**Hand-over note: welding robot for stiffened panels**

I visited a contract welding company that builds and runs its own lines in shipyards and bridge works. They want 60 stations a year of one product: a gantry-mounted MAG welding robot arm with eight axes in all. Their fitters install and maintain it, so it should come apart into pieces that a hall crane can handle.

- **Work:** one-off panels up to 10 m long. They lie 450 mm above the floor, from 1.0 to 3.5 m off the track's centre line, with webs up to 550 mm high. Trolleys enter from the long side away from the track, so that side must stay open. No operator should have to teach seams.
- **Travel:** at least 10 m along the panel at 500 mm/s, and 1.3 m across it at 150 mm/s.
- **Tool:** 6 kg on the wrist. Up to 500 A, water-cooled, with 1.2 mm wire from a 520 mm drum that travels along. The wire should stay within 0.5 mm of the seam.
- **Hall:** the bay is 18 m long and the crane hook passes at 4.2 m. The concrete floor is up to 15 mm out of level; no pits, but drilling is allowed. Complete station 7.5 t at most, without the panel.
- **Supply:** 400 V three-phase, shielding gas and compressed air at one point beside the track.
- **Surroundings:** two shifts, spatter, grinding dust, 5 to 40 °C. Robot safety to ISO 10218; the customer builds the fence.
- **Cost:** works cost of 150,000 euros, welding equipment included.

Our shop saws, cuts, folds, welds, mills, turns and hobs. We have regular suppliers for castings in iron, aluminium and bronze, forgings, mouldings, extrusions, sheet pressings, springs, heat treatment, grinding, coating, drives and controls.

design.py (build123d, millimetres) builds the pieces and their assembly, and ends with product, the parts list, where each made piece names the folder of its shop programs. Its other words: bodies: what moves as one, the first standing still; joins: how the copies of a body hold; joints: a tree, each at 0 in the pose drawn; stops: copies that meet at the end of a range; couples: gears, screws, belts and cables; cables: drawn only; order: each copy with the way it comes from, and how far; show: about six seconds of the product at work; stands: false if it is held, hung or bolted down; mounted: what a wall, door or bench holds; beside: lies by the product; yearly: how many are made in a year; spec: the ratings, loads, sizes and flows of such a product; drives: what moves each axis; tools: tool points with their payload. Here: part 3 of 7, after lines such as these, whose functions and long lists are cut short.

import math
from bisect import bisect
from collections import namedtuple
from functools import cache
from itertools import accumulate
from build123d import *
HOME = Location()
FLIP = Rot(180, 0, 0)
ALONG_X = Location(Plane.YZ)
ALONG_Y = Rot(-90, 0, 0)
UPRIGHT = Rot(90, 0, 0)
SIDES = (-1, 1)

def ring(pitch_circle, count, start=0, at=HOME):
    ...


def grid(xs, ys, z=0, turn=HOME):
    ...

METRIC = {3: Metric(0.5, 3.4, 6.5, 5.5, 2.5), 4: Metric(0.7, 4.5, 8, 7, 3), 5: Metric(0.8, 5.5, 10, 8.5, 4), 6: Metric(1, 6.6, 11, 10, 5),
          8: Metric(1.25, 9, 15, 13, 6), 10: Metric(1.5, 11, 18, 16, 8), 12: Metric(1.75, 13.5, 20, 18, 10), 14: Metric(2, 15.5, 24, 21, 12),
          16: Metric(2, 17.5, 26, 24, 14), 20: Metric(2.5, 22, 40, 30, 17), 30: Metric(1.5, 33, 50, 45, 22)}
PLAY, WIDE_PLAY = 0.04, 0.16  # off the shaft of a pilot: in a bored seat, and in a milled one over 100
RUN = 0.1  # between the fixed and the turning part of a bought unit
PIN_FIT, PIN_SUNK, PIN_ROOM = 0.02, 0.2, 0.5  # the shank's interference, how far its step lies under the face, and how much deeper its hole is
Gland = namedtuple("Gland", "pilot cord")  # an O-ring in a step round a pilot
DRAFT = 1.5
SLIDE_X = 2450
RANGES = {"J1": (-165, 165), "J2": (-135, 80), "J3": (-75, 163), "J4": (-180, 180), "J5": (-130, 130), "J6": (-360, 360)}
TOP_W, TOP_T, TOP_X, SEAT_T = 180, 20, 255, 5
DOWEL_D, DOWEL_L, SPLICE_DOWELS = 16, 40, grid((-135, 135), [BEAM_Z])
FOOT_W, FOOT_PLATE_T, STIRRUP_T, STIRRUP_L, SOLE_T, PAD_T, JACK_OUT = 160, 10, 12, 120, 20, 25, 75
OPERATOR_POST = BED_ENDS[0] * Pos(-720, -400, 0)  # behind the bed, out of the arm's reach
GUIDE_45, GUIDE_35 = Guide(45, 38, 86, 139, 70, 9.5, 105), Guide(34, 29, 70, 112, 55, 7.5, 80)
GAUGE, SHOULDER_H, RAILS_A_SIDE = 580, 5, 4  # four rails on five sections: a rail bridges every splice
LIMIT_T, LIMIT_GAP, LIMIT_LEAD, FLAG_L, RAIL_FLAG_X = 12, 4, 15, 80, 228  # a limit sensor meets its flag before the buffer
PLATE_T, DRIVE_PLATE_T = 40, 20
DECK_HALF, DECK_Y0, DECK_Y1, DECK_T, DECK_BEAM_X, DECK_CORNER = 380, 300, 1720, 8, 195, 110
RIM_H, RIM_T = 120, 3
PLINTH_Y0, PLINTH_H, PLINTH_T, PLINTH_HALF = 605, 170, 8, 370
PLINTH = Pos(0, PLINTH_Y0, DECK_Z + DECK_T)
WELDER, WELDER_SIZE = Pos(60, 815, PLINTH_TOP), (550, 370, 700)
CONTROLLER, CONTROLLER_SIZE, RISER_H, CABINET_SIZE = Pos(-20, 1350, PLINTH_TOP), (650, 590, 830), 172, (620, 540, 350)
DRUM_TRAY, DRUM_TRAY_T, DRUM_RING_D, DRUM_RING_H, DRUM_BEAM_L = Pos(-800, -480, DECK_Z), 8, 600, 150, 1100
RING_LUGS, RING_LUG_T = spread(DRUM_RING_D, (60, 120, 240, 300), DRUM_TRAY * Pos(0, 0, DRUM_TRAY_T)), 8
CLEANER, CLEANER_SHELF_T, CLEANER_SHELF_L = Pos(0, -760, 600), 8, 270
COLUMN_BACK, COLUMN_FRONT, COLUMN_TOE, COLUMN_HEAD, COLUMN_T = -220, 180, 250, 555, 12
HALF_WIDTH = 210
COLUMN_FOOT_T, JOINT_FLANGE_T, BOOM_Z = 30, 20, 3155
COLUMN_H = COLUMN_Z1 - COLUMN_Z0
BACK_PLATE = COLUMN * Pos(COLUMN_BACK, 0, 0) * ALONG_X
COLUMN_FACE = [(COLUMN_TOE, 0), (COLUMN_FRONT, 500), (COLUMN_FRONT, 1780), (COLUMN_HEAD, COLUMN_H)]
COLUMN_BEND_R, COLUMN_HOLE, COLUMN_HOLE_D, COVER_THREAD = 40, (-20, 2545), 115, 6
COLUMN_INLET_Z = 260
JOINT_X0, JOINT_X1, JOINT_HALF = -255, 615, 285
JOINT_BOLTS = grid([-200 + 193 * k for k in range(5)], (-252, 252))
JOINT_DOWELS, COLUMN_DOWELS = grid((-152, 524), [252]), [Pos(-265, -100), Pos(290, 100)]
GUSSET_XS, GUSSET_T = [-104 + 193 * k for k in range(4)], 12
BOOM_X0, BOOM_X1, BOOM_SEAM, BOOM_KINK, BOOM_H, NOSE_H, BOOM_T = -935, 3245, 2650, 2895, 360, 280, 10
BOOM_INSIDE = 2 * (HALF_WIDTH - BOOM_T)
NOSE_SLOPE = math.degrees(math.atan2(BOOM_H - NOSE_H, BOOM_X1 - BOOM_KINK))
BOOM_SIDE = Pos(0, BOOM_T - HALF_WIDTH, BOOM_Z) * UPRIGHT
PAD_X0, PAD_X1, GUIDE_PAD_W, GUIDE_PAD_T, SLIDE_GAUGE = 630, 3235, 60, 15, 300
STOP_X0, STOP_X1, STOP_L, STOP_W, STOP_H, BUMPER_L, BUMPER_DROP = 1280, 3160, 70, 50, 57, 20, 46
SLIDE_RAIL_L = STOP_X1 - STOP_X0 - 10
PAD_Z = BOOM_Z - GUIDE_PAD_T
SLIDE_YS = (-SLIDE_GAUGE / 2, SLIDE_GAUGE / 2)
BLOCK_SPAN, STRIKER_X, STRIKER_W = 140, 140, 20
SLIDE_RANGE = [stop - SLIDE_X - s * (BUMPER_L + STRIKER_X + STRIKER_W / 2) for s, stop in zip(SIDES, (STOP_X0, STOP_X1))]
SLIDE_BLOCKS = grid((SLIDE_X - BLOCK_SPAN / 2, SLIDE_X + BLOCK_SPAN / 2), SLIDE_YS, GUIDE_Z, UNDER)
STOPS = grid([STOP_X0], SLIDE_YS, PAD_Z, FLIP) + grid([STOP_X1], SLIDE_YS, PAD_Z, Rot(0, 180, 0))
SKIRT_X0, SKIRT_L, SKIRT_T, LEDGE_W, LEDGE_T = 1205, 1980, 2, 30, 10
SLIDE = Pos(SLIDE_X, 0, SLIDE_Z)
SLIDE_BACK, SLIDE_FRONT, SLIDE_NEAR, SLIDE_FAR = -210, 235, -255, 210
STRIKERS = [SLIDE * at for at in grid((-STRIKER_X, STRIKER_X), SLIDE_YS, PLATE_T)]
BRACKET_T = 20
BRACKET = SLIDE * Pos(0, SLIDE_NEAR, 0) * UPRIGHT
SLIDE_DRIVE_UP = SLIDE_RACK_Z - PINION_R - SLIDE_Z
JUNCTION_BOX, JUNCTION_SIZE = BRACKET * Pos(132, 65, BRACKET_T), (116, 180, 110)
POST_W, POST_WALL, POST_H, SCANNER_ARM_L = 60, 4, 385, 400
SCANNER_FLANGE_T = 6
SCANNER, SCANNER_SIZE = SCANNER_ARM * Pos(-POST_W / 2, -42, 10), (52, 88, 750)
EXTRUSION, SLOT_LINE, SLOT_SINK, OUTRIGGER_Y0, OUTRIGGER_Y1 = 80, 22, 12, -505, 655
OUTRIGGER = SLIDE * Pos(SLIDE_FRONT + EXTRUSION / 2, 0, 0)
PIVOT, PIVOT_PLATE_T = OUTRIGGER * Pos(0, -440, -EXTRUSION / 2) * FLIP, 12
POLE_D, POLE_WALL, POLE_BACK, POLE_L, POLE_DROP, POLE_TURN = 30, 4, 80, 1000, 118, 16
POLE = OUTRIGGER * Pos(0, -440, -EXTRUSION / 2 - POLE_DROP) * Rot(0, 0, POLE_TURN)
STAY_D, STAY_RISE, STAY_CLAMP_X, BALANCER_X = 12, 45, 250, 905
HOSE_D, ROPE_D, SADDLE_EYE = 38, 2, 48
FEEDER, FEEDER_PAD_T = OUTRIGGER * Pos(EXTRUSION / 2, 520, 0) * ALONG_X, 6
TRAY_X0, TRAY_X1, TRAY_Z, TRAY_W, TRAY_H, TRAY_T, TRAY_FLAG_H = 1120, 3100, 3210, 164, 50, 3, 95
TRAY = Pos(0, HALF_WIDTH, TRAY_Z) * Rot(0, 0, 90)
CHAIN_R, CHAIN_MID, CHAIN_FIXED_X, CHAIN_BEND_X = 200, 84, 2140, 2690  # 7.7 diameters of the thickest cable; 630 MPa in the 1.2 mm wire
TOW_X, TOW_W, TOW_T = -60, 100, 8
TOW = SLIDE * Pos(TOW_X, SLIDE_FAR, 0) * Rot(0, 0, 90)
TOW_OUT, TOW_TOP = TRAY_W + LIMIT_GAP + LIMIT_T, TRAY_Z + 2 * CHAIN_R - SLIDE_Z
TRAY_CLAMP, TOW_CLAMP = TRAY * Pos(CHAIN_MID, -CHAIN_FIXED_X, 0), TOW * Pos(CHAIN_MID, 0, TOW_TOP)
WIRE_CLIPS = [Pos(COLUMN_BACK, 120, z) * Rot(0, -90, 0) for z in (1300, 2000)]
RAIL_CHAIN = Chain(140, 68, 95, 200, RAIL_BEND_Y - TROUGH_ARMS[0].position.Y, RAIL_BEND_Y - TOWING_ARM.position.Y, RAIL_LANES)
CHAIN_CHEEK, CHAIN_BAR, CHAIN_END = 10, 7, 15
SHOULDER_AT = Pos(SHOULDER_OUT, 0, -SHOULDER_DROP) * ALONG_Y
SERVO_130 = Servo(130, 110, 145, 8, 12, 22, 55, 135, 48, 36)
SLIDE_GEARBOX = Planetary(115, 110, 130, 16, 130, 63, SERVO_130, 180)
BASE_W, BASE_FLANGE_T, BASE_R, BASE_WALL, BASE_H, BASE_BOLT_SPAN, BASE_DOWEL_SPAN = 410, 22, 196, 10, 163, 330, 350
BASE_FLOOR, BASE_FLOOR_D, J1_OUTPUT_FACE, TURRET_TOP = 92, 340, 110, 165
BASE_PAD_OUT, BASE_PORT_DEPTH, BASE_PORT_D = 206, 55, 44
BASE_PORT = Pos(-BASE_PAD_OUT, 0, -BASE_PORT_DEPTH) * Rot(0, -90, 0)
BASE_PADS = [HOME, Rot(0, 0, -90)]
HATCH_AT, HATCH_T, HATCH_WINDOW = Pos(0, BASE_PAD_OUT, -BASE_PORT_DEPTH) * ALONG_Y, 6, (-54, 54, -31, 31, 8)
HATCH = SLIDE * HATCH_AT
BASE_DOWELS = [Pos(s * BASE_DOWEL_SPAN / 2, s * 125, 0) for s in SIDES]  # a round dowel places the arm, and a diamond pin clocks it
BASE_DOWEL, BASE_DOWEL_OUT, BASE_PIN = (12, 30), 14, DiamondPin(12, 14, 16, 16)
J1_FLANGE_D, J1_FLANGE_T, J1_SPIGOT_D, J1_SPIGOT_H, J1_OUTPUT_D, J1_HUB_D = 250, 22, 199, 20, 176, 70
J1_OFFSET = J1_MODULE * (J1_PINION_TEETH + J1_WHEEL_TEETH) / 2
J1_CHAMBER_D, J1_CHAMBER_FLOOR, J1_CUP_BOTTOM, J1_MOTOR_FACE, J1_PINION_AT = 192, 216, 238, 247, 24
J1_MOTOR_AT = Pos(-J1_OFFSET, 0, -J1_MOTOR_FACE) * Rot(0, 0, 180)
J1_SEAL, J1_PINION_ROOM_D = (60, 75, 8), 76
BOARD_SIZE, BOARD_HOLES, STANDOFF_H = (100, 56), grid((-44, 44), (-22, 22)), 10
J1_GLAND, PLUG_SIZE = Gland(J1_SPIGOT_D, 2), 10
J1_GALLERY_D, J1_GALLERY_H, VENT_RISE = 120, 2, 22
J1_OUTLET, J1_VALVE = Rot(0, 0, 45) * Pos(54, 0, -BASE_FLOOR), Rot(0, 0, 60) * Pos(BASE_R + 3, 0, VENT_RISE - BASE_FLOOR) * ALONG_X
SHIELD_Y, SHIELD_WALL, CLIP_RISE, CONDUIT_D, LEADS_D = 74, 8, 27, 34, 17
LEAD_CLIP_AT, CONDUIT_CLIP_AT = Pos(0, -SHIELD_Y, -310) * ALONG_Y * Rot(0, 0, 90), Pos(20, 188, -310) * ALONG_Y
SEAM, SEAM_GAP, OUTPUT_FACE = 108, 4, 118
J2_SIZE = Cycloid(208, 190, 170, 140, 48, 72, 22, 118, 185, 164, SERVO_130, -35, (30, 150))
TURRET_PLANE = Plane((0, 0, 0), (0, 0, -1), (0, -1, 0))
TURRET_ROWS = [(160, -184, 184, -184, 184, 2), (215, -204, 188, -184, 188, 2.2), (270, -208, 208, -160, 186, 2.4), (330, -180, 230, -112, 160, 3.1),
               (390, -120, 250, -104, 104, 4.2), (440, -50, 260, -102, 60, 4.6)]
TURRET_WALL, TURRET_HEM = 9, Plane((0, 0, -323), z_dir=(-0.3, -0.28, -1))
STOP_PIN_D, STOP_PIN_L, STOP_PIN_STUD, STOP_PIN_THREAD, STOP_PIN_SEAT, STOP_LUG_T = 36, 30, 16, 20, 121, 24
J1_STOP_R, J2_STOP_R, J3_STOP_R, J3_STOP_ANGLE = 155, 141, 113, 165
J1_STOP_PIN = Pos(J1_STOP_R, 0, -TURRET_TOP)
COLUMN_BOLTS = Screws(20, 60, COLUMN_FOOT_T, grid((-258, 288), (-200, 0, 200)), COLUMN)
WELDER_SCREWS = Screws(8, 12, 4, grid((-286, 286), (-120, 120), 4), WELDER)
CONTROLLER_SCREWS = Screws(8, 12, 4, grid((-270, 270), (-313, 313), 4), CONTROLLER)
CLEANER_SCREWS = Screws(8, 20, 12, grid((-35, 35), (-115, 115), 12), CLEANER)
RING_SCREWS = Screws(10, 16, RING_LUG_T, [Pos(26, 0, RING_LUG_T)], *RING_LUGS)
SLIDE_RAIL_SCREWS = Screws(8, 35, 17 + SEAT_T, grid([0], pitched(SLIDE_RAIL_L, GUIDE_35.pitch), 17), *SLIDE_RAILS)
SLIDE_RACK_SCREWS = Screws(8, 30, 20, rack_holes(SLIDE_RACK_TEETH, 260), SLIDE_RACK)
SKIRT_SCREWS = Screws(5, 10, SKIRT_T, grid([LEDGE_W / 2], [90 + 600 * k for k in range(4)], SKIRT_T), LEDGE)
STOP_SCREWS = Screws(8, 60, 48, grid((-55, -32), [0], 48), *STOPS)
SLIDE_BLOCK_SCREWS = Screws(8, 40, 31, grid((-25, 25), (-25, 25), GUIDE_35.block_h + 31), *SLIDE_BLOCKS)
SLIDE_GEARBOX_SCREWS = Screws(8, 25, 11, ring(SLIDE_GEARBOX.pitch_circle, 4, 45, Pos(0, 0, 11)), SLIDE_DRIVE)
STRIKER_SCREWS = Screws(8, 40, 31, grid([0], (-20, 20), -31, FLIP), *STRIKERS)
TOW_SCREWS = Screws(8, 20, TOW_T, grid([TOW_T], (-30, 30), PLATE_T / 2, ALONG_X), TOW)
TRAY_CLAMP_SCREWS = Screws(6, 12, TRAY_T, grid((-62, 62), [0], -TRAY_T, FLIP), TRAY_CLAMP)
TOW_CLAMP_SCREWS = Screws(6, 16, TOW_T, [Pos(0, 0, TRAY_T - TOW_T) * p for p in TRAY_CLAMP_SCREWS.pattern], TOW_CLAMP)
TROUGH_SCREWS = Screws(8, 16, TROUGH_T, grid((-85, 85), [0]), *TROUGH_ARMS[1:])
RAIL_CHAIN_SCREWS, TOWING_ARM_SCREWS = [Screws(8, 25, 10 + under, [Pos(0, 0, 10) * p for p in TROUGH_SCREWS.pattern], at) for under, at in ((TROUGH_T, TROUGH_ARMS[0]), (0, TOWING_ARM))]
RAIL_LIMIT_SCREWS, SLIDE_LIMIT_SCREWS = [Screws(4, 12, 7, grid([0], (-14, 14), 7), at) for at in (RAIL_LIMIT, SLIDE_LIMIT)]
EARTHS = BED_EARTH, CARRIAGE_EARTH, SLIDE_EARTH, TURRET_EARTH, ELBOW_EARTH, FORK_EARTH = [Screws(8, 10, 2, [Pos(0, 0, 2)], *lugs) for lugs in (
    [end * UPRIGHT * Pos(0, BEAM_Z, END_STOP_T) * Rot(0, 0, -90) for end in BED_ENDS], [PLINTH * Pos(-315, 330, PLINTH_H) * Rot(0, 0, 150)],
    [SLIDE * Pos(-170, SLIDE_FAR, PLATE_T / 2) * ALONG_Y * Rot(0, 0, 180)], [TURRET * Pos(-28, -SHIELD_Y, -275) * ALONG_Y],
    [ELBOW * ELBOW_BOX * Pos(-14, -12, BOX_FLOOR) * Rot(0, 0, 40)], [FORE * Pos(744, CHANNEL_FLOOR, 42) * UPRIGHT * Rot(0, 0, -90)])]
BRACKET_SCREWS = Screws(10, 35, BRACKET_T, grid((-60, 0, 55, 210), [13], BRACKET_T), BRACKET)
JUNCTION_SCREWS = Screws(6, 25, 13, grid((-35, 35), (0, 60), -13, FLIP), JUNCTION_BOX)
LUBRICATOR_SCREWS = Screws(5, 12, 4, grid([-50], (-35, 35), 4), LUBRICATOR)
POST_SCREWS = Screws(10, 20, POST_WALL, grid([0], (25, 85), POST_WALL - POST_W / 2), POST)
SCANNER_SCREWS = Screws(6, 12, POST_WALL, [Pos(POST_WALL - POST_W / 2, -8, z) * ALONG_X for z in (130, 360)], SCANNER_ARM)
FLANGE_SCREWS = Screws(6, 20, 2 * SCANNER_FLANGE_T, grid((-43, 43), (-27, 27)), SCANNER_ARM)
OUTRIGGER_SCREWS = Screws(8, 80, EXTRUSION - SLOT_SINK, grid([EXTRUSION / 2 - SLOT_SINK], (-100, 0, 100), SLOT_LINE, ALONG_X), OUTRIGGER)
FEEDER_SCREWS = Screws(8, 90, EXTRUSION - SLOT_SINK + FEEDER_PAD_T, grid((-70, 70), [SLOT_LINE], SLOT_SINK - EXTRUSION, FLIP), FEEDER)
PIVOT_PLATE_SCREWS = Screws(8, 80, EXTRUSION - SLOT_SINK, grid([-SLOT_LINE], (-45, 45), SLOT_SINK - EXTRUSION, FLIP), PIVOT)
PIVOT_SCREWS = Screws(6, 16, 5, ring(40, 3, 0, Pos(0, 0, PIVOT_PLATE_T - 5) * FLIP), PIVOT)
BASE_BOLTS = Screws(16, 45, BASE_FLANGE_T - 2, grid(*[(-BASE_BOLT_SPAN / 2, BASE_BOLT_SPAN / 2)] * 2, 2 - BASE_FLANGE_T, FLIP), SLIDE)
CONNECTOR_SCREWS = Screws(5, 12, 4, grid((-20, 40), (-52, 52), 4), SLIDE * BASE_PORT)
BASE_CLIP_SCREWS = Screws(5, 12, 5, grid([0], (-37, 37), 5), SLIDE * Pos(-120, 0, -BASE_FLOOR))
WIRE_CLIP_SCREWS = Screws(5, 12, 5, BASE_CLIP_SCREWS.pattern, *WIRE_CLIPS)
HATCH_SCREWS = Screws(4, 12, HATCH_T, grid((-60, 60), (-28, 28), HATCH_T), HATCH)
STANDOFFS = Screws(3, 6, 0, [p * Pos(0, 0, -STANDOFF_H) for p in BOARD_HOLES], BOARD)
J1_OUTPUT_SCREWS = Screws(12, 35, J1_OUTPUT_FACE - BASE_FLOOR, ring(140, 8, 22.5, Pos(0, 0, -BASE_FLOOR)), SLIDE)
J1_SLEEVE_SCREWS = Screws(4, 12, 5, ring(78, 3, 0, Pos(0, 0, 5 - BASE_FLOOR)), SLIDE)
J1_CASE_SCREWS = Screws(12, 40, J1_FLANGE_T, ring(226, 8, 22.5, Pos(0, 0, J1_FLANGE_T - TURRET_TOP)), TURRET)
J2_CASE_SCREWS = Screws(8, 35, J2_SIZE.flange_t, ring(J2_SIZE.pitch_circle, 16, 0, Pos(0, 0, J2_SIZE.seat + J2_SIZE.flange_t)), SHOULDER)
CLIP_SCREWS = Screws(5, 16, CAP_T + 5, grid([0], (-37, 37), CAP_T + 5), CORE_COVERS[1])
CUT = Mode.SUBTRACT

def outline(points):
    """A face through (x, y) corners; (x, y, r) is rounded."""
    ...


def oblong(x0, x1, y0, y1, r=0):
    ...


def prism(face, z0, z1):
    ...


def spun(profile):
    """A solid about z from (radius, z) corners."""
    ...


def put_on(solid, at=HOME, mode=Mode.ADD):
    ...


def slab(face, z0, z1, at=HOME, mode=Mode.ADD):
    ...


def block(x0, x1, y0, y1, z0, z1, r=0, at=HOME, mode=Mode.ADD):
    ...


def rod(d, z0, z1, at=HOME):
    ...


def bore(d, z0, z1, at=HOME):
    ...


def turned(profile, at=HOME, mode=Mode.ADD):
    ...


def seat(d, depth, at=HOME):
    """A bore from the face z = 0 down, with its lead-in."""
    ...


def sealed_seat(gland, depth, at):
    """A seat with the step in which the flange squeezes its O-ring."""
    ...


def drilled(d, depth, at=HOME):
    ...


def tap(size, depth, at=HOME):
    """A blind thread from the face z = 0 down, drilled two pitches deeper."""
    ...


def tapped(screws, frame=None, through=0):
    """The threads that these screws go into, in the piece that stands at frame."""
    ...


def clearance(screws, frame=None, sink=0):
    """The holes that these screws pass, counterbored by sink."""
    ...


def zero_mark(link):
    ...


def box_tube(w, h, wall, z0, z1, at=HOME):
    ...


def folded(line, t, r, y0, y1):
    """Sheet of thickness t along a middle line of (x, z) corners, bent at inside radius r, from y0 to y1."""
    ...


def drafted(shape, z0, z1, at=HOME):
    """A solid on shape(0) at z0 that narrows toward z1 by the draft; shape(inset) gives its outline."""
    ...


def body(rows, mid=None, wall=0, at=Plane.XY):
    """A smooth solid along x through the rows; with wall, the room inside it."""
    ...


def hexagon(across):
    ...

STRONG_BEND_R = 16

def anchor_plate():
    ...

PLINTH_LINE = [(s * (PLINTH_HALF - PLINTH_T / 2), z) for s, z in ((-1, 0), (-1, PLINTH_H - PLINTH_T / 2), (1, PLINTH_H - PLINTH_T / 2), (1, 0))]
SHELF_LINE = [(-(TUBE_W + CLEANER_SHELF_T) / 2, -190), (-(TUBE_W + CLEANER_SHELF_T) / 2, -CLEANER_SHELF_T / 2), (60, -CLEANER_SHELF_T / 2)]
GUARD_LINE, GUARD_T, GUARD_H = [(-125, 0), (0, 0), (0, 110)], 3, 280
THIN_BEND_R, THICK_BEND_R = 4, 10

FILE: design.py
@cache
def make_plinth():
    with BuildPart() as plinth:
        folded(PLINTH_LINE, PLINTH_T, THICK_BEND_R, 0, DECK_Y1 - PLINTH_Y0 - 10)
        for screws in (WELDER_SCREWS, CONTROLLER_SCREWS, CARRIAGE_EARTH):
            tapped(screws, PLINTH, PLINTH_T)
    return plinth.part


@cache
def make_drum_tray():
    with BuildPart() as tray:
        block(-470, 325, -325, 325, 0, DRUM_TRAY_T, 20)
        for lug in RING_LUGS:
            tapped(RING_SCREWS, RING_LUGS[0] * lug.inverse() * DRUM_TRAY, DRUM_TRAY_T)
    return tray.part


@cache
def make_drum_ring():
    with BuildPart() as hoop:
        rod(DRUM_RING_D, 0, DRUM_RING_H)
        bore(DRUM_RING_D - 2 * RIM_T, 0, DRUM_RING_H)
    return hoop.part


@cache
def make_ring_lug():
    with BuildPart() as lug:
        block(0, 45, -20, 20, 0, RING_LUG_T)
        clearance(RING_SCREWS)
    return lug.part


@cache
def make_cleaner_shelf():
    with BuildPart() as shelf:
        folded(SHELF_LINE, CLEANER_SHELF_T, THICK_BEND_R, -CLEANER_SHELF_L / 2, CLEANER_SHELF_L / 2)
        tapped(CLEANER_SCREWS, through=CLEANER_SHELF_T)
    return shelf.part


@cache
def make_drive_guard():
    with BuildPart() as guard:
        folded(GUARD_LINE, GUARD_T, THIN_BEND_R, -GUARD_H, 0)
        slab(outline([(-130, -60), (-45, -60, 10), (-45, -150, 10), (-130, -205)]), -5, 5, mode=CUT)
        slab(outline([(-GUARD_H, 30), (-GUARD_H, 110), (85 - GUARD_H, 110)]), -5, 5, ALONG_X, CUT)
    return guard.part


# ================================================================ Column
def column_front_line():
    """The middle line of the front plate, which stands between the side plates just inside their edge."""
    return [(x - 8 - (k == 3), z + (1, 0, 0, -2.5)[k]) for k, (x, z) in enumerate(COLUMN_FACE)]


@cache
def make_column_side():
    with BuildPart() as side:
        slab(outline([(COLUMN_BACK, 0), COLUMN_FACE[0], *[(*p, COLUMN_BEND_R) for p in COLUMN_FACE[1:3]], COLUMN_FACE[3], (COLUMN_BACK, COLUMN_H)]), 0, COLUMN_T)
        bore(COLUMN_HOLE_D, 0, COLUMN_T, Pos(*COLUMN_HOLE))
        bore(COVER_THREAD, 0, COLUMN_T, ring(150, 2, 90, Pos(*COLUMN_HOLE)))
    return side.part


@cache
def make_column_back():
    with BuildPart() as back:
        block(COLUMN_T - HALF_WIDTH, HALF_WIDTH - COLUMN_T, 0, COLUMN_H, 0, COLUMN_T)
        bore(COLUMN_HOLE_D, 0, COLUMN_T, Pos(0, COLUMN_INLET_Z))
        for clip in WIRE_CLIPS:
            tapped(WIRE_CLIP_SCREWS, WIRE_CLIPS[0] * clip.inverse() * BACK_PLATE, COLUMN_T)
    return back.part


@cache
def make_column_front():
    with BuildPart() as front:
        folded(column_front_line(), COLUMN_T, COLUMN_BEND_R, COLUMN_T - HALF_WIDTH, HALF_WIDTH - COLUMN_T)
    return front.part


@cache
def make_column_diaphragm():
    with BuildPart() as diaphragm:
        block(COLUMN_BACK + COLUMN_T, column_front_line()[1][0] - COLUMN_T / 2, COLUMN_T - HALF_WIDTH, HALF_WIDTH - COLUMN_T, 0, BOOM_T, 20)
        bore(220, 0, BOOM_T, Pos(COLUMN_HOLE[0], 0))
    return diaphragm.part


@cache
def make_column_foot():
    with BuildPart() as foot:
        block(-295, 325, -265, 265, -COLUMN_FOOT_T, 0, 15)
        clearance(COLUMN_BOLTS)
        bore(DOWEL_D, -COLUMN_FOOT_T, 0, COLUMN_DOWELS)
    return foot.part


@cache
def make_joint_flange():
    with BuildPart() as flange:
        block(JOINT_X0, JOINT_X1, -JOINT_HALF, JOINT_HALF, 0, JOINT_FLANGE_T, 10)
        block(-120, 440, -120, 120, 0, JOINT_FLANGE_T, 60, mode=CUT)
        bore(METRIC[20].hole, 0, JOINT_FLANGE_T, JOINT_BOLTS)
        bore(DOWEL_D, 0, JOINT_FLANGE_T, JOINT_DOWELS)
    return flange.part


@cache
def make_gusset():
    with BuildPart() as gusset:
        slab(outline([(10, 0), (68, 0), (68, 15), (15, 110), (0, 110), (0, 10)]), -GUSSET_T / 2, GUSSET_T / 2)
    return gusset.part


# ================================================================ Boom; its side is longer than the laser's table, so it is a sawn flat and a cut nose
@cache
def make_boom_side():
    with BuildPart() as side:
        block(BOOM_X0, BOOM_SEAM, 0, BOOM_H, 0, BOOM_T)
        tapped(SLIDE_RACK_SCREWS, BOOM_SIDE, BOOM_T)
    return side.part


@cache
def make_nose_side():
    with BuildPart() as side:
        slab(outline([(BOOM_SEAM, 0), (BOOM_X1, 0), (BOOM_X1, NOSE_H), (BOOM_KINK, BOOM_H), (BOOM_SEAM, BOOM_H)]), 0, BOOM_T)
        tapped(SLIDE_RACK_SCREWS, BOOM_SIDE, BOOM_T)
    return side.part


@cache
def make_boom_floor():
    with BuildPart() as floor:
        block(BOOM_X0, BOOM_X1, -BOOM_INSIDE / 2, BOOM_INSIDE / 2, 0, BOOM_T)
        bore(20, 0, BOOM_T, grid((-800, -500), (-110, 110)))
    return floor.part


@cache
def make_boom_roof():
    with BuildPart() as roof:
        block(BOOM_X0, BOOM_KINK, -BOOM_INSIDE / 2, BOOM_INSIDE / 2, -BOOM_T, 0)
    return roof.part


@cache
def make_nose_roof():
    with BuildPart() as roof:
        block(BOOM_T * math.tan(math.radians(NOSE_SLOPE)), math.hypot(BOOM_X1 - BOOM_KINK, BOOM_H - NOSE_H), -BOOM_INSIDE / 2, BOOM_INSIDE / 2, -BOOM_T, 0)
    return roof.part


def boom_bulkhead(height, corner=0, hole=0):
    with BuildPart() as plate:
        block(-BOOM_INSIDE / 2, BOOM_INSIDE / 2, BOOM_T, height - BOOM_T, 0, BOOM_T, corner)
        if hole:
            bore(hole, 0, BOOM_T, Pos(0, height / 2))
    return plate.part


@cache
def make_boom_diaphragm():
    return boom_bulkhead(BOOM_H, 20, 220)


@cache
def make_tail_cap():
    return boom_bulkhead(BOOM_H)


@cache
def make_nose_cap():
    return boom_bulkhead(NOSE_H)


@cache
def make_lifting_boss():
    with BuildPart() as boss:
        turned([(8, 0), (38, 0), (38, 23), (36, 25), (8, 25)])  # M16 for an eye bolt
    return boss.part


GUIDE_ROOM = 0.3  # the guide lies against one flank of its groove, and this clear of the other
GUIDE_PAD, GUIDE_GROOVE_W = Pos(0, SLIDE_YS[0], PAD_Z), GUIDE_35.width + GUIDE_ROOM


@cache
def make_guide_pad():
    with BuildPart() as pad:
        block(PAD_X0, PAD_X1, -GUIDE_PAD_W / 2, GUIDE_PAD_W / 2, 0, GUIDE_PAD_T)
        tapped(SLIDE_RAIL_SCREWS, GUIDE_PAD, GUIDE_PAD_T)
        for stop in STOPS[::2]:
            tapped(STOP_SCREWS, STOPS[0] * stop.inverse() * GUIDE_PAD, GUIDE_PAD_T)
    return pad.part

@cache
def make_boom_seat():
    with BuildPart() as strip:  # under half a guide
        block(-GUIDE_PAD_W / 2, GUIDE_PAD_W / 2, 0, SLIDE_RAIL_L / 2, -SEAT_T, SHOULDER_H)
        block(-GUIDE_GROOVE_W / 2, GUIDE_GROOVE_W / 2, 0, SLIDE_RAIL_L / 2, 0, SHOULDER_H, mode=CUT)
        clearance(SLIDE_RAIL_SCREWS)
    return strip.part


@cache
def make_rack_ledge():
    with BuildPart() as ledge:
        block(0, LEDGE_W, 0, SKIRT_L, -LEDGE_T, 0)
        tapped(SKIRT_SCREWS, through=LEDGE_T)
    return ledge.part


SKIRT_LINE = [(1, SKIRT_T / 2), (39, SKIRT_T / 2), (39, -42)]
SKIRT_SLOT_L = 10


@cache
def make_skirt():
    with BuildPart() as skirt:
        folded(SKIRT_LINE, SKIRT_T, SKIRT_T, 0, SKIRT_L)
        with BuildSketch(*SKIRT_SCREWS.pattern):
            SlotOverall(SKIRT_SLOT_L, METRIC[SKIRT_SCREWS.size].hole, rotation=90)
        extrude(amount=-SKIRT_T, mode=CUT)
    return skirt.part


BUMPER_AT = Pos(0, 0, BUMPER_DROP) * ALONG_X


@cache
def make_stop_block():
    with BuildPart() as stop:
        block(-STOP_L, 0, -STOP_W / 2, STOP_W / 2, 0, STOP_H)
        clearance(STOP_SCREWS, sink=STOP_H)
        tap(6, 9, BUMPER_AT)
    return stop.part


TRAY_LINE = [(0, -TRAY_T / 2), (TRAY_W - TRAY_T / 2, -TRAY_T / 2), (TRAY_W - TRAY_T / 2, TRAY_FLAG_H)]


@cache
def make_cable_tray():
    flags = [SLIDE_X + TOW_X + end + s * (FLAG_L / 2 - LIMIT_LEAD) + side * FLAG_L / 2 for s, end in zip(SIDES, SLIDE_RANGE) for side in SIDES]
    edges = [TRAY_X0 - 10, *flags, TRAY_X1 + 10]
    with BuildPart() as tray:  # its rim stands up as two flags for the limit sensor
        folded(TRAY_LINE, TRAY_T, THIN_BEND_R, -TRAY_X1, -TRAY_X0)
        for x0, x1 in zip(edges[::2], edges[1::2]):
            block(-x1, -x0, TRAY_H, 2 * TRAY_FLAG_H, 0, TRAY_W, 5, ALONG_X, CUT)
        clearance(TRAY_CLAMP_SCREWS, TRAY)
    return tray.part


# ================================================================ Slide
SLIDE_RIB = [SLIDE_YS[0] + GUIDE_35.block_w / 2 + y for y in (0, 25)]


@cache
def make_slide_plate():
    with BuildPart() as plate:
        block(SLIDE_BACK, SLIDE_FRONT, SLIDE_NEAR, SLIDE_FAR, 0, PLATE_T)
        block(SLIDE_BACK, SLIDE_FRONT, *SLIDE_RIB, PLATE_T, PLATE_T + SHOULDER_H)  # the near blocks' shoulder
        for runner in SLIDE_BLOCKS:
            clearance(SLIDE_BLOCK_SCREWS, SLIDE_BLOCKS[0] * runner.inverse() * SLIDE, PLATE_T)
        tapped(BASE_BOLTS, through=PLATE_T)
        drilled(BASE_DOWEL[0], 18, BASE_DOWELS[0] * FLIP)
        drilled(BASE_PIN.shank_d, BASE_PIN.shank_l + PIN_ROOM, BASE_DOWELS[1] * FLIP)
        for striker in STRIKERS:
            clearance(STRIKER_SCREWS, STRIKERS[0] * striker.inverse() * SLIDE, PLATE_T)
        for screws in (OUTRIGGER_SCREWS, BRACKET_SCREWS, TOW_SCREWS, SLIDE_EARTH):
            tapped(screws, SLIDE)
    return plate.part


@cache
def make_striker():
    with BuildPart() as striker:  # meets the buffer ahead of the guide block's end cap
        block(-STRIKER_W / 2, STRIKER_W / 2, -30, 30, 0, STRIKER_W)
        tapped(STRIKER_SCREWS, through=STRIKER_W)
    return striker.part


TOW_LINE = [(TOW_T / 2, 2), (TOW_T / 2, 70), (TOW_OUT + TOW_T / 2, 70), (TOW_OUT + TOW_T / 2, TOW_TOP - TOW_T / 2), (10, TOW_TOP - TOW_T / 2)]


@cache
def make_towing_bracket():
    with BuildPart() as bracket:
        folded(TOW_LINE, TOW_T, STRONG_BEND_R, -TOW_W / 2, TOW_W / 2)
        for screws in (TOW_SCREWS, TOW_CLAMP_SCREWS):
            clearance(screws, TOW)
        tapped(SLIDE_LIMIT_SCREWS, TOW, TOW_T)
    return bracket.part


@cache
def make_drive_bracket():
    with BuildPart() as bracket:
        slab(outline([(-80, 0, 5), (SLIDE_FRONT - 5, 0, 5), (SLIDE_FRONT - 5, PLATE_T + 4, 4), (272, PLATE_T + 4, 5), (272, 160, 5), (-80, 160, 20)]), 0, BRACKET_T)
        seat(SLIDE_GEARBOX.pilot, BRACKET_T, Pos(0, SLIDE_DRIVE_UP, BRACKET_T))
        clearance(SLIDE_GEARBOX_SCREWS, BRACKET, BRACKET_T)
        clearance(JUNCTION_SCREWS, BRACKET, BRACKET_T)
        clearance(BRACKET_SCREWS)
        tapped(POST_SCREWS, BRACKET, BRACKET_T)
    return bracket.part


@cache
def make_scanner_post():
    with BuildPart() as post:
        box_tube(POST_W, POST_W, POST_WALL, 0, POST_H, ALONG_Y)
        clearance(POST_SCREWS, sink=POST_W)
    return post.part


@cache
def make_scanner_flange():
    with BuildPart() as flange:
        block(-55, 55, -39, 39, -SCANNER_FLANGE_T, 0, 4)
        clearance(FLANGE_SCREWS)
    return flange.part


@cache
def make_scanner_arm():
    with BuildPart() as arm:
        box_tube(POST_W, POST_W, POST_WALL, 0, SCANNER_ARM_L)
        clearance(SCANNER_SCREWS, sink=POST_W)
    return arm.part


def extrusion_outlines():
    """The 80 x 80 profile with two T-slots a side, and its five hollows."""
    half, quarters = EXTRUSION / 2, ((1, 0), (0, 1), (-1, 0), (0, -1))
    slot = [(half, -4), (half - 4, -4), (half - 4, -7), (half - 7, -7), (half - 10, -3), (half - 10, 3), (half - 7, 7), (half - 4, 7), (half - 4, 4), (half, 4)]
    side = [(half, 2 - half)] + [(x, y + at) for at in (-SLOT_LINE, SLOT_LINE) for x, y in slot] + [(half, half - 2)]
    turn = lambda points, c, s: [(x * c - y * s, x * s + y * c) for x, y in points]
    core = [p for c, s in quarters for p in turn([(15, -6), (15, 6)], c, s)]
    cell = [(19, -7), (26, -13), (30, -11), (36, -11), (36, 11), (30, 11), (26, 13), (19, 7)]
    return [p for c, s in quarters for p in turn(side, c, s)], [core] + [turn(cell, c, s) for c, s in quarters]


@cache
def make_outrigger():
    outside, hollows = extrusion_outlines()
    with BuildPart() as outrigger:
        slab(outline(outside), OUTRIGGER_Y0, OUTRIGGER_Y1, ALONG_Y)
        for hollow in hollows:
            slab(outline(hollow), OUTRIGGER_Y0, OUTRIGGER_Y1, ALONG_Y, CUT)
        for screws in (OUTRIGGER_SCREWS, FEEDER_SCREWS, PIVOT_PLATE_SCREWS):
            clearance(screws, OUTRIGGER, SLOT_SINK)  # the heads bear on the web under a slot
    return outrigger.part


@cache
def make_feeder_pad():
    with BuildPart() as pad:  # bridges the slots under the feeder's case
        block(-100, 100, -40, 40, 0, FEEDER_PAD_T, 5)
        clearance(FEEDER_SCREWS)
    return pad.part


@cache
def make_pivot_plate():
    with BuildPart() as plate:
        block(-45, 45, -62, 62, 0, PIVOT_PLATE_T, 4)
        tapped(PIVOT_PLATE_SCREWS, through=PIVOT_PLATE_T)
        clearance(PIVOT_SCREWS, sink=PIVOT_PLATE_T)
    return plate.part


POLE_SET_SCREWS = [Pos(x, 0, -POLE_D / 2 - 8) * FLIP for x in (0, STAY_CLAMP_X)]
STAY_SET_SCREWS = [Pos(0, STAY_D / 2 + 8, STAY_RISE) * ALONG_Y, Pos(STAY_CLAMP_X, 0, STAY_RISE + STAY_D / 2 + 8)]
PIVOT_PROFILE = [(0, -25), (21, -25), (22, -24), (22, 28), (30, 28), (31, 29), (31, POLE_DROP - PIVOT_PLATE_T), (0, POLE_DROP - PIVOT_PLATE_T)]


@cache
def make_pole_pivot():
    with BuildPart() as pivot:
        turned(PIVOT_PROFILE)
        bore(POLE_D + 0.2, -40, 40, ALONG_X)
        bore(STAY_D + 0.2, -40, 40, Pos(0, 0, STAY_RISE) * ALONG_X)
        bore(6, -25, 0)
        bore(6, 0, 40, Pos(0, 0, STAY_RISE) * ALONG_Y)
        tapped(PIVOT_SCREWS, POLE)
    return pivot.part


@cache
def make_hose_pole():
    with BuildPart() as pole:
        rod(POLE_D, -POLE_BACK, POLE_L - POLE_BACK)
        bore(POLE_D - 2 * POLE_WALL, -POLE_BACK, POLE_L - POLE_BACK)
        bore(6, -POLE_D, POLE_D, Pos(0, 0, BALANCER_X) * UPRIGHT)
    return pole.part


@cache
def make_pole_stay():
    with BuildPart() as stay:
        rod(STAY_D, -30, STAY_CLAMP_X + 30)
    return stay.part


@cache
def make_stay_clamp():
    with BuildPart() as clamp:
        block(-22, 22, -25, STAY_RISE + 16, -15, 15)
        bore(POLE_D + 0.2, -15, 15)
        bore(STAY_D + 0.2, -15, 15, Pos(0, STAY_RISE))
        bore(6, 0, 25, UPRIGHT)
        bore(6, STAY_RISE, STAY_RISE + 16, ALONG_Y)
    return clamp.part


# ================================================================ Bought equipment
def eye_bolts(at):
    put_on(UPRIGHT * Pos(0, 26) * Solid.make_torus(18, 5), at)
    rod(22, 0, 9, at)


@cache
def make_welder():
    x, y, h = WELDER_SIZE[0] / 2, WELDER_SIZE[1] / 2, WELDER_SIZE[2]
    with BuildPart() as welder:
        block(-x, x, -y, y, 0, h, 14)
        block(-x - 30, x + 30, -140, 140, 0, 4)
        block(x - 12, x, 22 - y, y - 22, 40, h - 25, mode=CUT)
        block(20 - x, x - 20, -y, 1.5 - y, h - 82, h - 78, mode=CUT)
        eye_bolts(grid((40 - x, x - 40), (45 - y, y - 45), h))
        clearance(WELDER_SCREWS)
    return welder.part


@cache
def make_welder_panel():
    y, h = WELDER_SIZE[1] / 2, WELDER_SIZE[2]
    with BuildPart() as panel:
        block(22 - y, y - 22, 40, h - 25, -12, -2)
        block(-120, 90, 0, 12, -9, 0, 3, grid([0], range(90, 440, 26)), CUT)
        rod(36, -2, 22, grid((-90, 20, 110), (520, 620)))
    return panel.part


@cache
def make_controller():
    x, y, h = CONTROLLER_SIZE[0] / 2, CONTROLLER_SIZE[1] / 2, CONTROLLER_SIZE[2]
    with BuildPart() as cabinet:
        block(-x, x, -y, y, 0, h, 6)
        block(-290, 290, -y - 32, y + 32, 0, 4)
        block(x - 2, x, -y, y, 30, 33, mode=CUT)
        block(x - 2, x, 24 - y, 27 - y, 33, h, mode=CUT)
        rod(16, x, x + 70, Pos(0, -60, 690) * ALONG_X)
        block(x, x + 40, 120, 230, 170, 300, 4)
        clearance(CONTROLLER_SCREWS)
    return cabinet.part


@cache
def make_cabinet_riser():
    x, y = CABINET_SIZE[0] / 2, CABINET_SIZE[1] / 2
    with BuildPart() as riser:
        block(-x, x, -y, y, 0, RISER_H)
        block(4 - x, x - 4, -y, y, 4, RISER_H / 2 - 3, mode=CUT)
        block(4 - x, x - 4, -y, y, RISER_H / 2 + 3, RISER_H - 4, mode=CUT)
        block(-70, 70, 108, 150, -x, x, 20, [Pos(0, at) * ALONG_X for at in (-130, 130)], CUT)
    return riser.part


@cache
def make_drive_cabinet():
    x, y, h = CABINET_SIZE[0] / 2, CABINET_SIZE[1] / 2, CABINET_SIZE[2]
    with BuildPart() as cabinet:
        block(-x, x, -y, y, 0, h, 4)
        block(4 - x, x - 4, -y - 16, -y, 4, h - 4, 3)
        block(x, x + 2, 50 - y, -10, 60, h - 20)
        slab(outline([(x, 0), (x + 9, 0), (x, 16)]), -40, 40, [Pos(0, at, z) * UPRIGHT for at in (60, 165) for z in range(120, 320, 28)])
        rod(24, x, x + 20, grid([0], range(-180, 240, 80), 35, ALONG_X))
        eye_bolts(grid((60 - x, x - 60), (60 - y, y - 60), h))
    return cabinet.part


@cache
def make_door_handle():
    with BuildPart() as handle:
        block(-14, 14, -70, 70, 0, 6, 6)
        block(-8, 8, -62, 40, 6, 16, 5)
    return handle.part


@cache
def make_stop_button():
    with BuildPart() as button:
        turned([(0, 0), (15, 0), (15, 14), (20, 16), (20, 28, 6), (0, 30)])
    return button.part


DESK = Pos(JACK_OUT, 0, 1000)
PENDANT = OPERATOR_POST * DESK * Pos(-45, 0, 90)
POST_BUTTONS = [OPERATOR_POST * DESK * Pos(145, 0, 90), PENDANT * Pos(105, 65, 45)]


@cache
def make_operator_post():
    with BuildPart() as post:  # stands beyond the carriage's travel
        box_tube(80, 80, 4, PAD_T, DESK.position.Z, Pos(JACK_OUT, 0))
        block(-190, 190, -110, 110, 0, 90, 8, DESK)
    return post.part


@cache
def make_post_foot():
    with BuildPart() as foot:
        anchor_plate()
    return foot.part


@cache
def make_teach_pendant():
    with BuildPart() as pendant:
        block(-135, 135, -95, 95, 0, 45, 25)
        block(-110, 70, -65, 65, 43, 45, 4, mode=CUT)
        block(-60, 20, 95, 103, 12, 34, 3)  # the enabling switch
    return pendant.part


@cache
def make_torch_cleaner():
    with BuildPart() as cleaner:
        block(-50, 50, -130, 130, 0, 12, 5)
        block(-45, 15, -100, 20, 12, 365, 4)
        block(-45, 55, -135, 55, 215, 300, 4)
        rod(56, 40, 215, Pos(25, -25))
        rod(66, 110, 135, Pos(25, -25))
        rod(10, 12, 215, grid([45], (-70, 20)))
        block(-30, 45, -60, 50, 300, 370, 6)
        clearance(CLEANER_SCREWS)
    return cleaner.part


@cache
def make_cleaner_hood():
    with BuildPart() as hood:
        block(-20, 55, -175, -135, 20, 385, 5)
        block(-20, 55, -260, -175, 75, 275, 5)
        block(-10, 55, -245, -155, 90, 245, mode=CUT)
    return hood.part


@cache
def make_wire_cutter():
    with BuildPart() as cutter:
        block(-45, 60, 55, 180, 135, 372, 6)
    return cutter.part


@cache
def make_oil_bottle():
    with BuildPart() as bottle:
        turned([(0, 0), (40, 0, 5), (40, 120, 15), (15, 132), (15, 150), (0, 150)])
    return bottle.part


@cache
def make_junction_box():
    x, y, z = JUNCTION_SIZE[0] / 2, JUNCTION_SIZE[1] / 2, JUNCTION_SIZE[2]
    with BuildPart() as box:
        block(-x, x, -y, y, 0, z - 4, 3)
        block(2 - x, x - 2, 2 - y, y - 2, z - 4, z, 3)
        tapped(JUNCTION_SCREWS)
        tapped(LUBRICATOR_SCREWS, JUNCTION_BOX)
    return box.part


@cache
def make_lubricator():
    with BuildPart() as pump:
        block(-57, 56, -50, 50, 0, 4, 3)
        block(-40, 56, -10, 50, 4, 118, 4)
        block(55, 56, 0, 42, 55, 100, mode=CUT)
        clearance(LUBRICATOR_SCREWS)
    return pump.part


@cache
def make_oil_tank():
    with BuildPart() as tank:
        block(-40, 56, -50, -10, 4, 128, 6)
        rod(24, 50, 60, Pos(-10, 0, 65) * UPRIGHT)
    return tank.part


@cache
def make_scanner():
    w, h, length = SCANNER_SIZE
    with BuildPart() as scanner:
        block(-w, 0, -h / 2, h / 2, 0, length, 5)
        block(-w + 8, -8, -h / 2, 1 - h / 2, 0, 44, at=[Pos(0, 0, z) for z in (30, length - 74)], mode=CUT)
        tapped(SCANNER_SCREWS, SCANNER)
    return scanner.part


@cache
def make_scanner_laser():
    with BuildPart() as laser:
        block(-20, 20, -30, 30, 0, 22, 4)
        bore(14, 20, 22)
    return laser.part


@cache
def make_scanner_lamp():
    with BuildPart() as lamp:
        turned([(0, 0), (13, 0), (13, 30, 10), (0, 30)])
    return lamp.part


@cache
def make_wire_feeder():
    side = [(0, -40), (0, 150, 15), (300, 190, 40), (430, 120, 30), (430, 10, 20), (330, -50, 20), (190, -85, 20), (110, -40, 10)]
    with BuildPart() as feeder:
        slab(outline(side), -100, 100, Rot(0, -90, 0))
        slab(outline([(60, 0, 10), (60, 130, 10), (290, 160, 20), (380, 100, 20), (310, -20, 20), (190, -50, 20)]), 100, 108, Rot(0, -90, 0))
        rod(50, 430, 460, Pos(-40, 60))
        tapped(FEEDER_SCREWS, FEEDER * Pos(0, 0, FEEDER_PAD_T))
    return feeder.part


@cache
def make_balancer():
    with BuildPart() as balancer:
        turned([(0, -20), (35, -20), (55, -12, 6), (55, 12, 6), (35, 20), (0, 20)], Pos(0, 0, -100) * ALONG_X)
        rod(6, -50, POLE_D)
        rod(14, -172, -150)
    return balancer.part


@cache
def make_rope_stop():
    with BuildPart() as ball:
        Sphere(12)
        bore(ROPE_D, -12, 12)
    return ball.part


@cache
def make_limit_sensor():
    with BuildPart() as sensor:
        block(-13, 13, -20, 20, 0, LIMIT_T, 2)
        clearance(RAIL_LIMIT_SCREWS, sink=LIMIT_T)
    return sensor.part


def chain_bend(chain, angle):
    """The place on the chain's middle line, so far round its bend."""
    return Pos(0, -chain.lower, chain.height / 2 + CHAIN_R) * Rot(-angle, 0, 0) * Pos(0, 0, -CHAIN_R)


@cache
def energy_chain(chain):
    """Side links and cross bars between two end brackets, in which each line is clamped."""
    half, high, ends = chain.width / 2, chain.height, [HOME, Pos(0, chain.upper - chain.lower, 2 * CHAIN_R)]

    def band(w, h):
        bend = Solid.revolve(chain_bend(chain, 0) * UPRIGHT * oblong(-w, w, -h, h), 180, Axis((0, -chain.lower, high / 2 + CHAIN_R), (-1, 0, 0)))
        return [bend, *(end * prism(oblong(-w, w, -length, -CHAIN_END), high / 2 - h, high / 2 + h) for end, length in zip(ends, (chain.lower, chain.upper)))]

    count = round(math.pi * CHAIN_R / chain.pitch)
    links = [chain_bend(chain, 180 * (k + 0.5) / count) for k in range(count)]
    for angle, length, s in ((0, chain.lower, 1), (180, chain.upper, -1)):
        links += [chain_bend(chain, angle) * Pos(0, s * chain.pitch * (k + 0.5)) for k in range(int((length - CHAIN_END) / chain.pitch))]
    with BuildPart() as whole:
        add(band(half, high / 2))
        add(band(half - CHAIN_CHEEK, high / 2 - CHAIN_BAR), mode=CUT)
        block(CHAIN_CHEEK - half, half - CHAIN_CHEEK, -0.3 * chain.pitch, 0.3 * chain.pitch, -high, high, at=links, mode=CUT)
        block(-2, 2, -1.5, 1.5, -high, high, at=[link * Pos(s * half, 0) for link in links for s in SIDES], mode=CUT)
        block(-chain.end_w / 2, chain.end_w / 2, -CHAIN_END, CHAIN_END, 0, high, at=ends)
        for lane in chain.lanes:
            bore(lane.d, -CHAIN_END, CHAIN_END, [end * Pos(lane.across, 0, high / 2 + s * lane.up) * ALONG_Y for end, s in zip(ends, (1, -1))])
        if chain is RAIL_CHAIN:
            bore(METRIC[8].hole, 0, high, [end * p for end in ends for p in TROUGH_SCREWS.pattern])
            bore(METRIC[8].sink, 0, high, [end * p for end in ends for p in RAIL_CHAIN_SCREWS.pattern])
        else:
            for screws in (TRAY_CLAMP_SCREWS, TOW_CLAMP_SCREWS):
                tapped(screws, TRAY_CLAMP)
    return whole.part


@cache
def make_chain_run(chain, upper):
    # The chain is parted on top of its lying run
    z0, z1 = (chain.height + RUN, 3 * CHAIN_R) if upper else (0, chain.height)
    with BuildPart() as links:
        add(energy_chain(chain))
        block(-chain.end_w, chain.end_w, -chain.lower - 2 * CHAIN_R, 2 * CHAIN_END, z0, z1, mode=Mode.INTERSECT)
    return links.part


TRUNK_GLAND = Pos(20, 75, 115) * ALONG_Y


@cache
def make_base_connector():
    with BuildPart() as connector:
        block(-28, 48, -60, 60, 0, 4, 4)
        block(-26, 46, -44, 44, 4, 60, 5)
        block(-20, 60, -40, 40, 60, 170, 8)
        rod(40, 170, 205, Pos(20, 0))
        block(-16, 56, -46, -38, 104, 144, 2)  # the locking lever
        rod(38, -35, 0, TRUNK_GLAND)
        clearance(CONNECTOR_SCREWS)
    return connector.part


@cache
def make_clip(d):
    with BuildPart() as clip:
        block(-12, 12, -44, 44, 0, 5, 4)
        block(-24, 24, 0, CLIP_RISE + 24, -12, 12, 10, ALONG_X)
        bore(d, -12, 12, Pos(0, 0, CLIP_RISE) * ALONG_X)
        bore(METRIC[5].hole, 0, 5, [p * Pos(0, 0, -CLIP_SCREWS.grip) for p in CLIP_SCREWS.pattern])
    return clip.part


# ================================================================ The work
WORK_TOP, WORK_T, WORK_X0, WORK_X1, WORK_Y0, WORK_Y1 = 450, 12, 1010, 3500, -1550, 2420
STIFFENER_XS, STIFFENER_H, SCALLOP_D, WEB_YS = (1590, 2215, 2855), 215, 70, (0, 1370)


@cache
def make_work_panel():
    with BuildPart() as panel:
        block(WORK_X0, WORK_X1, WORK_Y0, WORK_Y1, -WORK_T, 0)
        block(WORK_X0, WORK_X1 - 15, 0, WORK_T, 0, 555, at=grid([0], WEB_YS))
        bore(SCALLOP_D, 0, WORK_T, grid([x - WORK_T / 2 for x in STIFFENER_XS], [0], STIFFENER_H, ALONG_Y))
        slab(outline([(WORK_Y0 + 30, 0), (WORK_T, 0), (WORK_T, STIFFENER_H), (WORK_Y0 + 30, 200)]), -WORK_T, 0, grid(STIFFENER_XS, [0], 0, ALONG_X))
    return panel.part


@cache
def make_work_stand():
    legs, top = grid((1800, 3250), (-760, 890)), WORK_TOP - WORK_T
    with BuildPart() as stand:
        block(1750, 3300, -810, 940, top - 80, top)
        block(1850, 3200, -710, 840, top - 80, top, mode=CUT)
        rod(90, 170, top - 80, legs)
        block(-55, 55, -55, 55, 160, 170, 5, legs)
        block(-32, 32, -40, 40, 60, 160, 5, legs)
        rod(150, -22, 22, [leg * Pos(0, 0, 75) * ALONG_X for leg in legs])
    return stand.part


# ================================================================ Arm: base and turret
def lean(height):
    return height * math.tan(math.radians(DRAFT))


def stop_lugs(r, angles, at):
    """The two lugs on a drum between which the upper arm's pin swings, from the first of these angles to the second."""
    gap = STOP_PIN_D / 2 + RUN - lean(STOP_PIN_SEAT - STOP_PIN_L)
    for s, angle in zip(SIDES, angles):
        put_on(drafted(lambda i: oblong(r - 38, r + 14 - i, *sorted((s * (gap + i), s * (gap + STOP_LUG_T - i))), 5), 0, SEAM - 1, at * Rot(0, 0, angle)))


def j1_stop_lug():
    """It fills the sector that J1 doesn't reach."""
    dead, top = math.radians(180 - RANGES["J1"][1]), -J1_OUTPUT_FACE
    gap = STOP_PIN_D / 2 + RUN - lean(top + TURRET_TOP - STOP_PIN_L)
    corner = lambda r, s, i: (-r, s * (r * math.tan(dead) - (gap + i) / math.cos(dead)), 5)
    return drafted(lambda i: outline([corner(134 + i, -1, i), corner(134 + i, 1, i), corner(BASE_R, 1, i), corner(BASE_R, -1, i)]), top, 3 - BASE_H)


@cache
def base_skin():
    half, top_r = BASE_W / 2, BASE_R + lean(BASE_H)
    with BuildPart() as skin:
        put_on(drafted(lambda i: oblong(i - half, half - i, i - half, half - i, 35 - i), 0, -BASE_FLANGE_T))
        turned([(0, 0), (top_r, 0), (BASE_R, -BASE_H), (0, -BASE_H)])
        put_on(drafted(lambda i: oblong(-BASE_PAD_OUT - 5 + i, -170, i - 68, 68 - i, 6), 0, -112), BASE_PADS)
    return skin.part


def base_rooms():
    """The cable room above the floor and the reducer's room below it, as cast."""
    r, under = BASE_R - BASE_WALL, -J1_OUTPUT_FACE - 3
    return [spun([(0, 3), (r + 4, 3), (r, 2 - BASE_FLOOR, 6), (0, 2 - BASE_FLOOR)]),
            spun([(0, under), (r - 2, under, 6), (r, -BASE_H - 5), (0, -BASE_H - 5)]) - j1_stop_lug()]


@cache
def make_arm_base():
    with BuildPart() as base:
        add(base_skin())
        add(base_rooms(), mode=CUT)
        bore(BASE_FLOOR_D, -BASE_FLOOR, 0)
        seat(J1_OUTPUT_D, 3, Pos(0, 0, -J1_OUTPUT_FACE - 3) * FLIP)
        seat(J1_SEAL[0], 25, Pos(0, 0, -BASE_FLOOR))
        bore(J1_GALLERY_D, -J1_OUTPUT_FACE, J1_GALLERY_H - J1_OUTPUT_FACE)
        bore(PLUG_SIZE, -18, 0, [J1_OUTLET, J1_VALVE])
        zero_mark("base")
        block(-70, 70, -80, 80, 0, 10, at=[pad * BASE_PORT for pad in BASE_PADS], mode=CUT)
        slab(oblong(*HATCH_WINDOW), -36, 0, [HATCH_AT], CUT)
        bore(BASE_PORT_D, -30, 0, BASE_PORT)
        clearance(BASE_BOLTS)
        bore(32, 0, 5, BASE_BOLTS.pattern)
        bore(12, -BASE_FLANGE_T, 0, BASE_DOWELS)
        clearance(J1_OUTPUT_SCREWS)
        for screws in (J1_SLEEVE_SCREWS, HATCH_SCREWS, BASE_CLIP_SCREWS, CONNECTOR_SCREWS):
            tapped(screws, SLIDE)
    return base.part


@cache
def make_board_hatch():
    with BuildPart() as hatch:  # comes off with the board and its cell
        block(-66, 66, -40, 40, 0, HATCH_T, 6)
        clearance(HATCH_SCREWS)
        tapped(STANDOFFS, HATCH, HATCH_T)
    return hatch.part


@cache
def make_grease_outlet():
    with BuildPart() as elbow:
        rod(PLUG_SIZE, -10, 0)
        rod(15, 0, VENT_RISE + 7)
        bore(5, -10, VENT_RISE)
        bore(8, -2, 8, Pos(0, 0, VENT_RISE) * ALONG_X)
    return elbow.part


@cache
def make_grease_relief():
    with BuildPart() as valve:
        rod(6, -24, -10)
        rod(PLUG_SIZE, -10, 0)
        slab(hexagon(13), 0, 9)
        bore(4, -24, 5)
    return valve.part


@cache
def make_grease_nipple():
    with BuildPart() as nipple:
        rod(PLUG_SIZE, -8, 2)
        slab(hexagon(11), 2, 7)
        turned([(0, 7), (4, 7), (2.5, 12), (3.3, 14), (2.3, 17), (0, 17)])
    return nipple.part


# The sleeve's flange and the face of each reducer's output are set in liquid gasket
J1_SLEEVE_PROFILE = [(25, 2 - J1_CUP_BOTTOM), (27, -J1_CUP_BOTTOM), (29, -J1_CUP_BOTTOM), (J1_SEAL[0] / 2 - PLAY / 2, 3 - J1_CUP_BOTTOM), (J1_SEAL[0] / 2 - PLAY / 2, -BASE_FLOOR), (45, -BASE_FLOOR),
                     (45, 5 - BASE_FLOOR), (28, 5 - BASE_FLOOR), (25, 2 - BASE_FLOOR)]


@cache
def make_j1_sleeve():
    with BuildPart() as sleeve:
        turned(J1_SLEEVE_PROFILE)
        clearance(J1_SLEEVE_SCREWS)
    return sleeve.part


@cache
def make_encoder_board():
    with BuildPart() as board:
        block(-BOARD_SIZE[0] / 2, BOARD_SIZE[0] / 2, -BOARD_SIZE[1] / 2, BOARD_SIZE[1] / 2, 0, 1.6)
        bore(3.2, 0, 1.6, BOARD_HOLES)
        bore(2.64, 0, 1.6, [Pos(-3.25, 14), Pos(43.23, 2)])  # Keystone 2460 holder for an AA cell
    return board.part


def drum(size, back, stock=0):
    """The barrel round a cycloidal reducer, parted at z = 0."""
    r = size.drum_r
    return spun([(0, back - stock), (r - 3 + (3 + lean(SEAM)) * stock / back, back - stock), (r + lean(SEAM), 0), (r - lean(stock), SEAM + stock), (0, SEAM + stock)])


def drum_chamber(size):
    """The grease room between motor and reducer, as cast."""
    r = size.body_d / 2 - 5
    return spun([(0, 8), (r - lean(SEAM), 8, 6), (r, SEAM + 5), (0, SEAM + 5)])


def grease_ports(size):
    """One to fill the drum and one to let the old grease out."""
    return [Rot(0, 0, angle) * Pos(size.drum_r + 3, 0, 30) * ALONG_X for angle in size.ports]


def cycloid_gland(size):
    return Gland(size.body_d, 2)


def cycloid_seat(size, at):
    put_on(drum_chamber(size), at, CUT)
    bore(size.flange_d + 4, size.seat, SEAM, at)
    sealed_seat(cycloid_gland(size), size.seat - size.back + 3, at * Pos(0, 0, size.seat))
    for port in grease_ports(size):
        tap(PLUG_SIZE, 15, at * port)
        bore(6, size.body_d / 2 - size.drum_r - 15, 0, at * port)
    bore(size.motor.shaft + 26, size.motor_face, 10, at)


LUG_ROOT, LUG_TIP, LUG_WALL, MOTOR_PAD_ROOM_R, MOTOR_PAD_T = 80, 176, 11, 58, 18


def turret_lug(inset):
    return oblong(inset - 150, -95 - inset, inset - 252, -196 - inset, max(10 - inset, 4))

def motor_pad_room():
    """The grease room runs on into the J2 motor's pad, which is then no thicker than the drum that feeds it"""
    floor = J2_SIZE.motor_face + MOTOR_PAD_T
    return SHOULDER_AT * spun([(0, floor), (MOTOR_PAD_ROOM_R - 1, floor, 6), (MOTOR_PAD_ROOM_R, 10), (0, 10)])


@cache
def turret_skin():
    """The cone that flows from the J1 disc into the shoulder, with the lug beside the J1 motor."""
    with BuildPart() as skin:
        put_on(body(TURRET_ROWS, 0, at=TURRET_PLANE))
        put_on(drafted(turret_lug, LUG_ROOT, LUG_TIP, UPRIGHT))
        put_on(drafted(lambda i: oblong(i - 17, 17 - i, i - 49, 49 - i, 6), -CONDUIT_CLIP_AT.position.Y, 0, CONDUIT_CLIP_AT))
    return skin.part


@cache
def turret_shoulder():
    half = SERVO_130.frame / 2 + 3
    with BuildPart() as shoulder:
        put_on(drum(J2_SIZE, -6), SHOULDER_AT)
        put_on(drafted(lambda i: oblong(i - half, half - i, i - half, half - i, 12), 0, J2_SIZE.motor_face, SHOULDER_AT))
        put_on(drafted(lambda i: oblong(i - 22, 22 - i, 100, 134 - i, 6), 0, 70, SHOULDER_AT * Rot(0, 0, -10)))
        stop_lugs(J2_STOP_R, [90 + end for end in RANGES["J2"]], SHOULDER_AT)
    return shoulder.part


@cache
def turret_room():
    """All that is hollow under the J1 gear case: the skirt is open below its slanted hem, and two webs carry the shoulder."""
    motor, hem_wall = SERVO_130.frame / 2 + 3, TURRET_HEM * prism(oblong(-400, 400, -400, 400), -TURRET_WALL, 300)
    with BuildPart() as room:
        put_on(body(TURRET_ROWS, 0, TURRET_WALL, TURRET_PLANE))
        block(-400, 400, -400, 400, 0, 300, at=[Location(TURRET_HEM)])
        put_on(UPRIGHT * prism(turret_lug(LUG_WALL), LUG_ROOT, LUG_TIP - TURRET_WALL) - hem_wall)  # the lug is cored from inside
        block(-300, 300, -300, 300, -TURRET_TOP - 12, 0, at=[HOME], mode=CUT)
        turned([(0, -TURRET_TOP), (111, -TURRET_TOP), (106, -J1_CUP_BOTTOM, 8), (0, -J1_CUP_BOTTOM)], mode=CUT)
        bore(32, -STOP_PIN_THREAD - 16, 0, J1_STOP_PIN)
        bore(27, -J1_FLANGE_T - 33, -J1_FLANGE_T, J1_CASE_SCREWS.pattern)
        block(-J1_OFFSET - motor, -J1_OFFSET + motor, -motor, motor, -J1_MOTOR_FACE, 22 - J1_MOTOR_FACE, 16, [HOME], CUT)
        bore(J1_PINION_ROOM_D + 20, 1, J1_MOTOR_FACE - TURRET_TOP, J1_MOTOR_AT)
        block(-260, -J1_OFFSET + motor + 4, -motor - 4, motor + 4, -400, -J1_MOTOR_FACE, 14, [HOME])
        for y0, y1, nose in ((2, 14, 0), (62, 74, 22)):
            web = [(44, -TURRET_TOP), (180 - nose, -TURRET_TOP), (184 - nose, -215), (200 - nose, -270), (222 - nose, -330), (240 - nose, -400), (58, -440)]
            slab(outline(web), -y1, -y0, [UPRIGHT], CUT)
        slab(outline([(-100, -TURRET_TOP), (160, -TURRET_TOP), (166, -215), (214, -330), (214, -362), (-100, -326, 20)]), SHIELD_Y, SHIELD_Y + SHIELD_WALL, [UPRIGHT], CUT)  # shields the J1 motor
    return room.part


TURRET_DRAINS = grid([-130], (-82, 82)) + [Pos(145, -50)]
RIM_NOTCH_D, RIM_NOTCH_DEPTH, RIM_NOTCHES = 20, 6, ring(2 * J2_SIZE.drum_r + 4, len(J2_CASE_SCREWS.pattern))
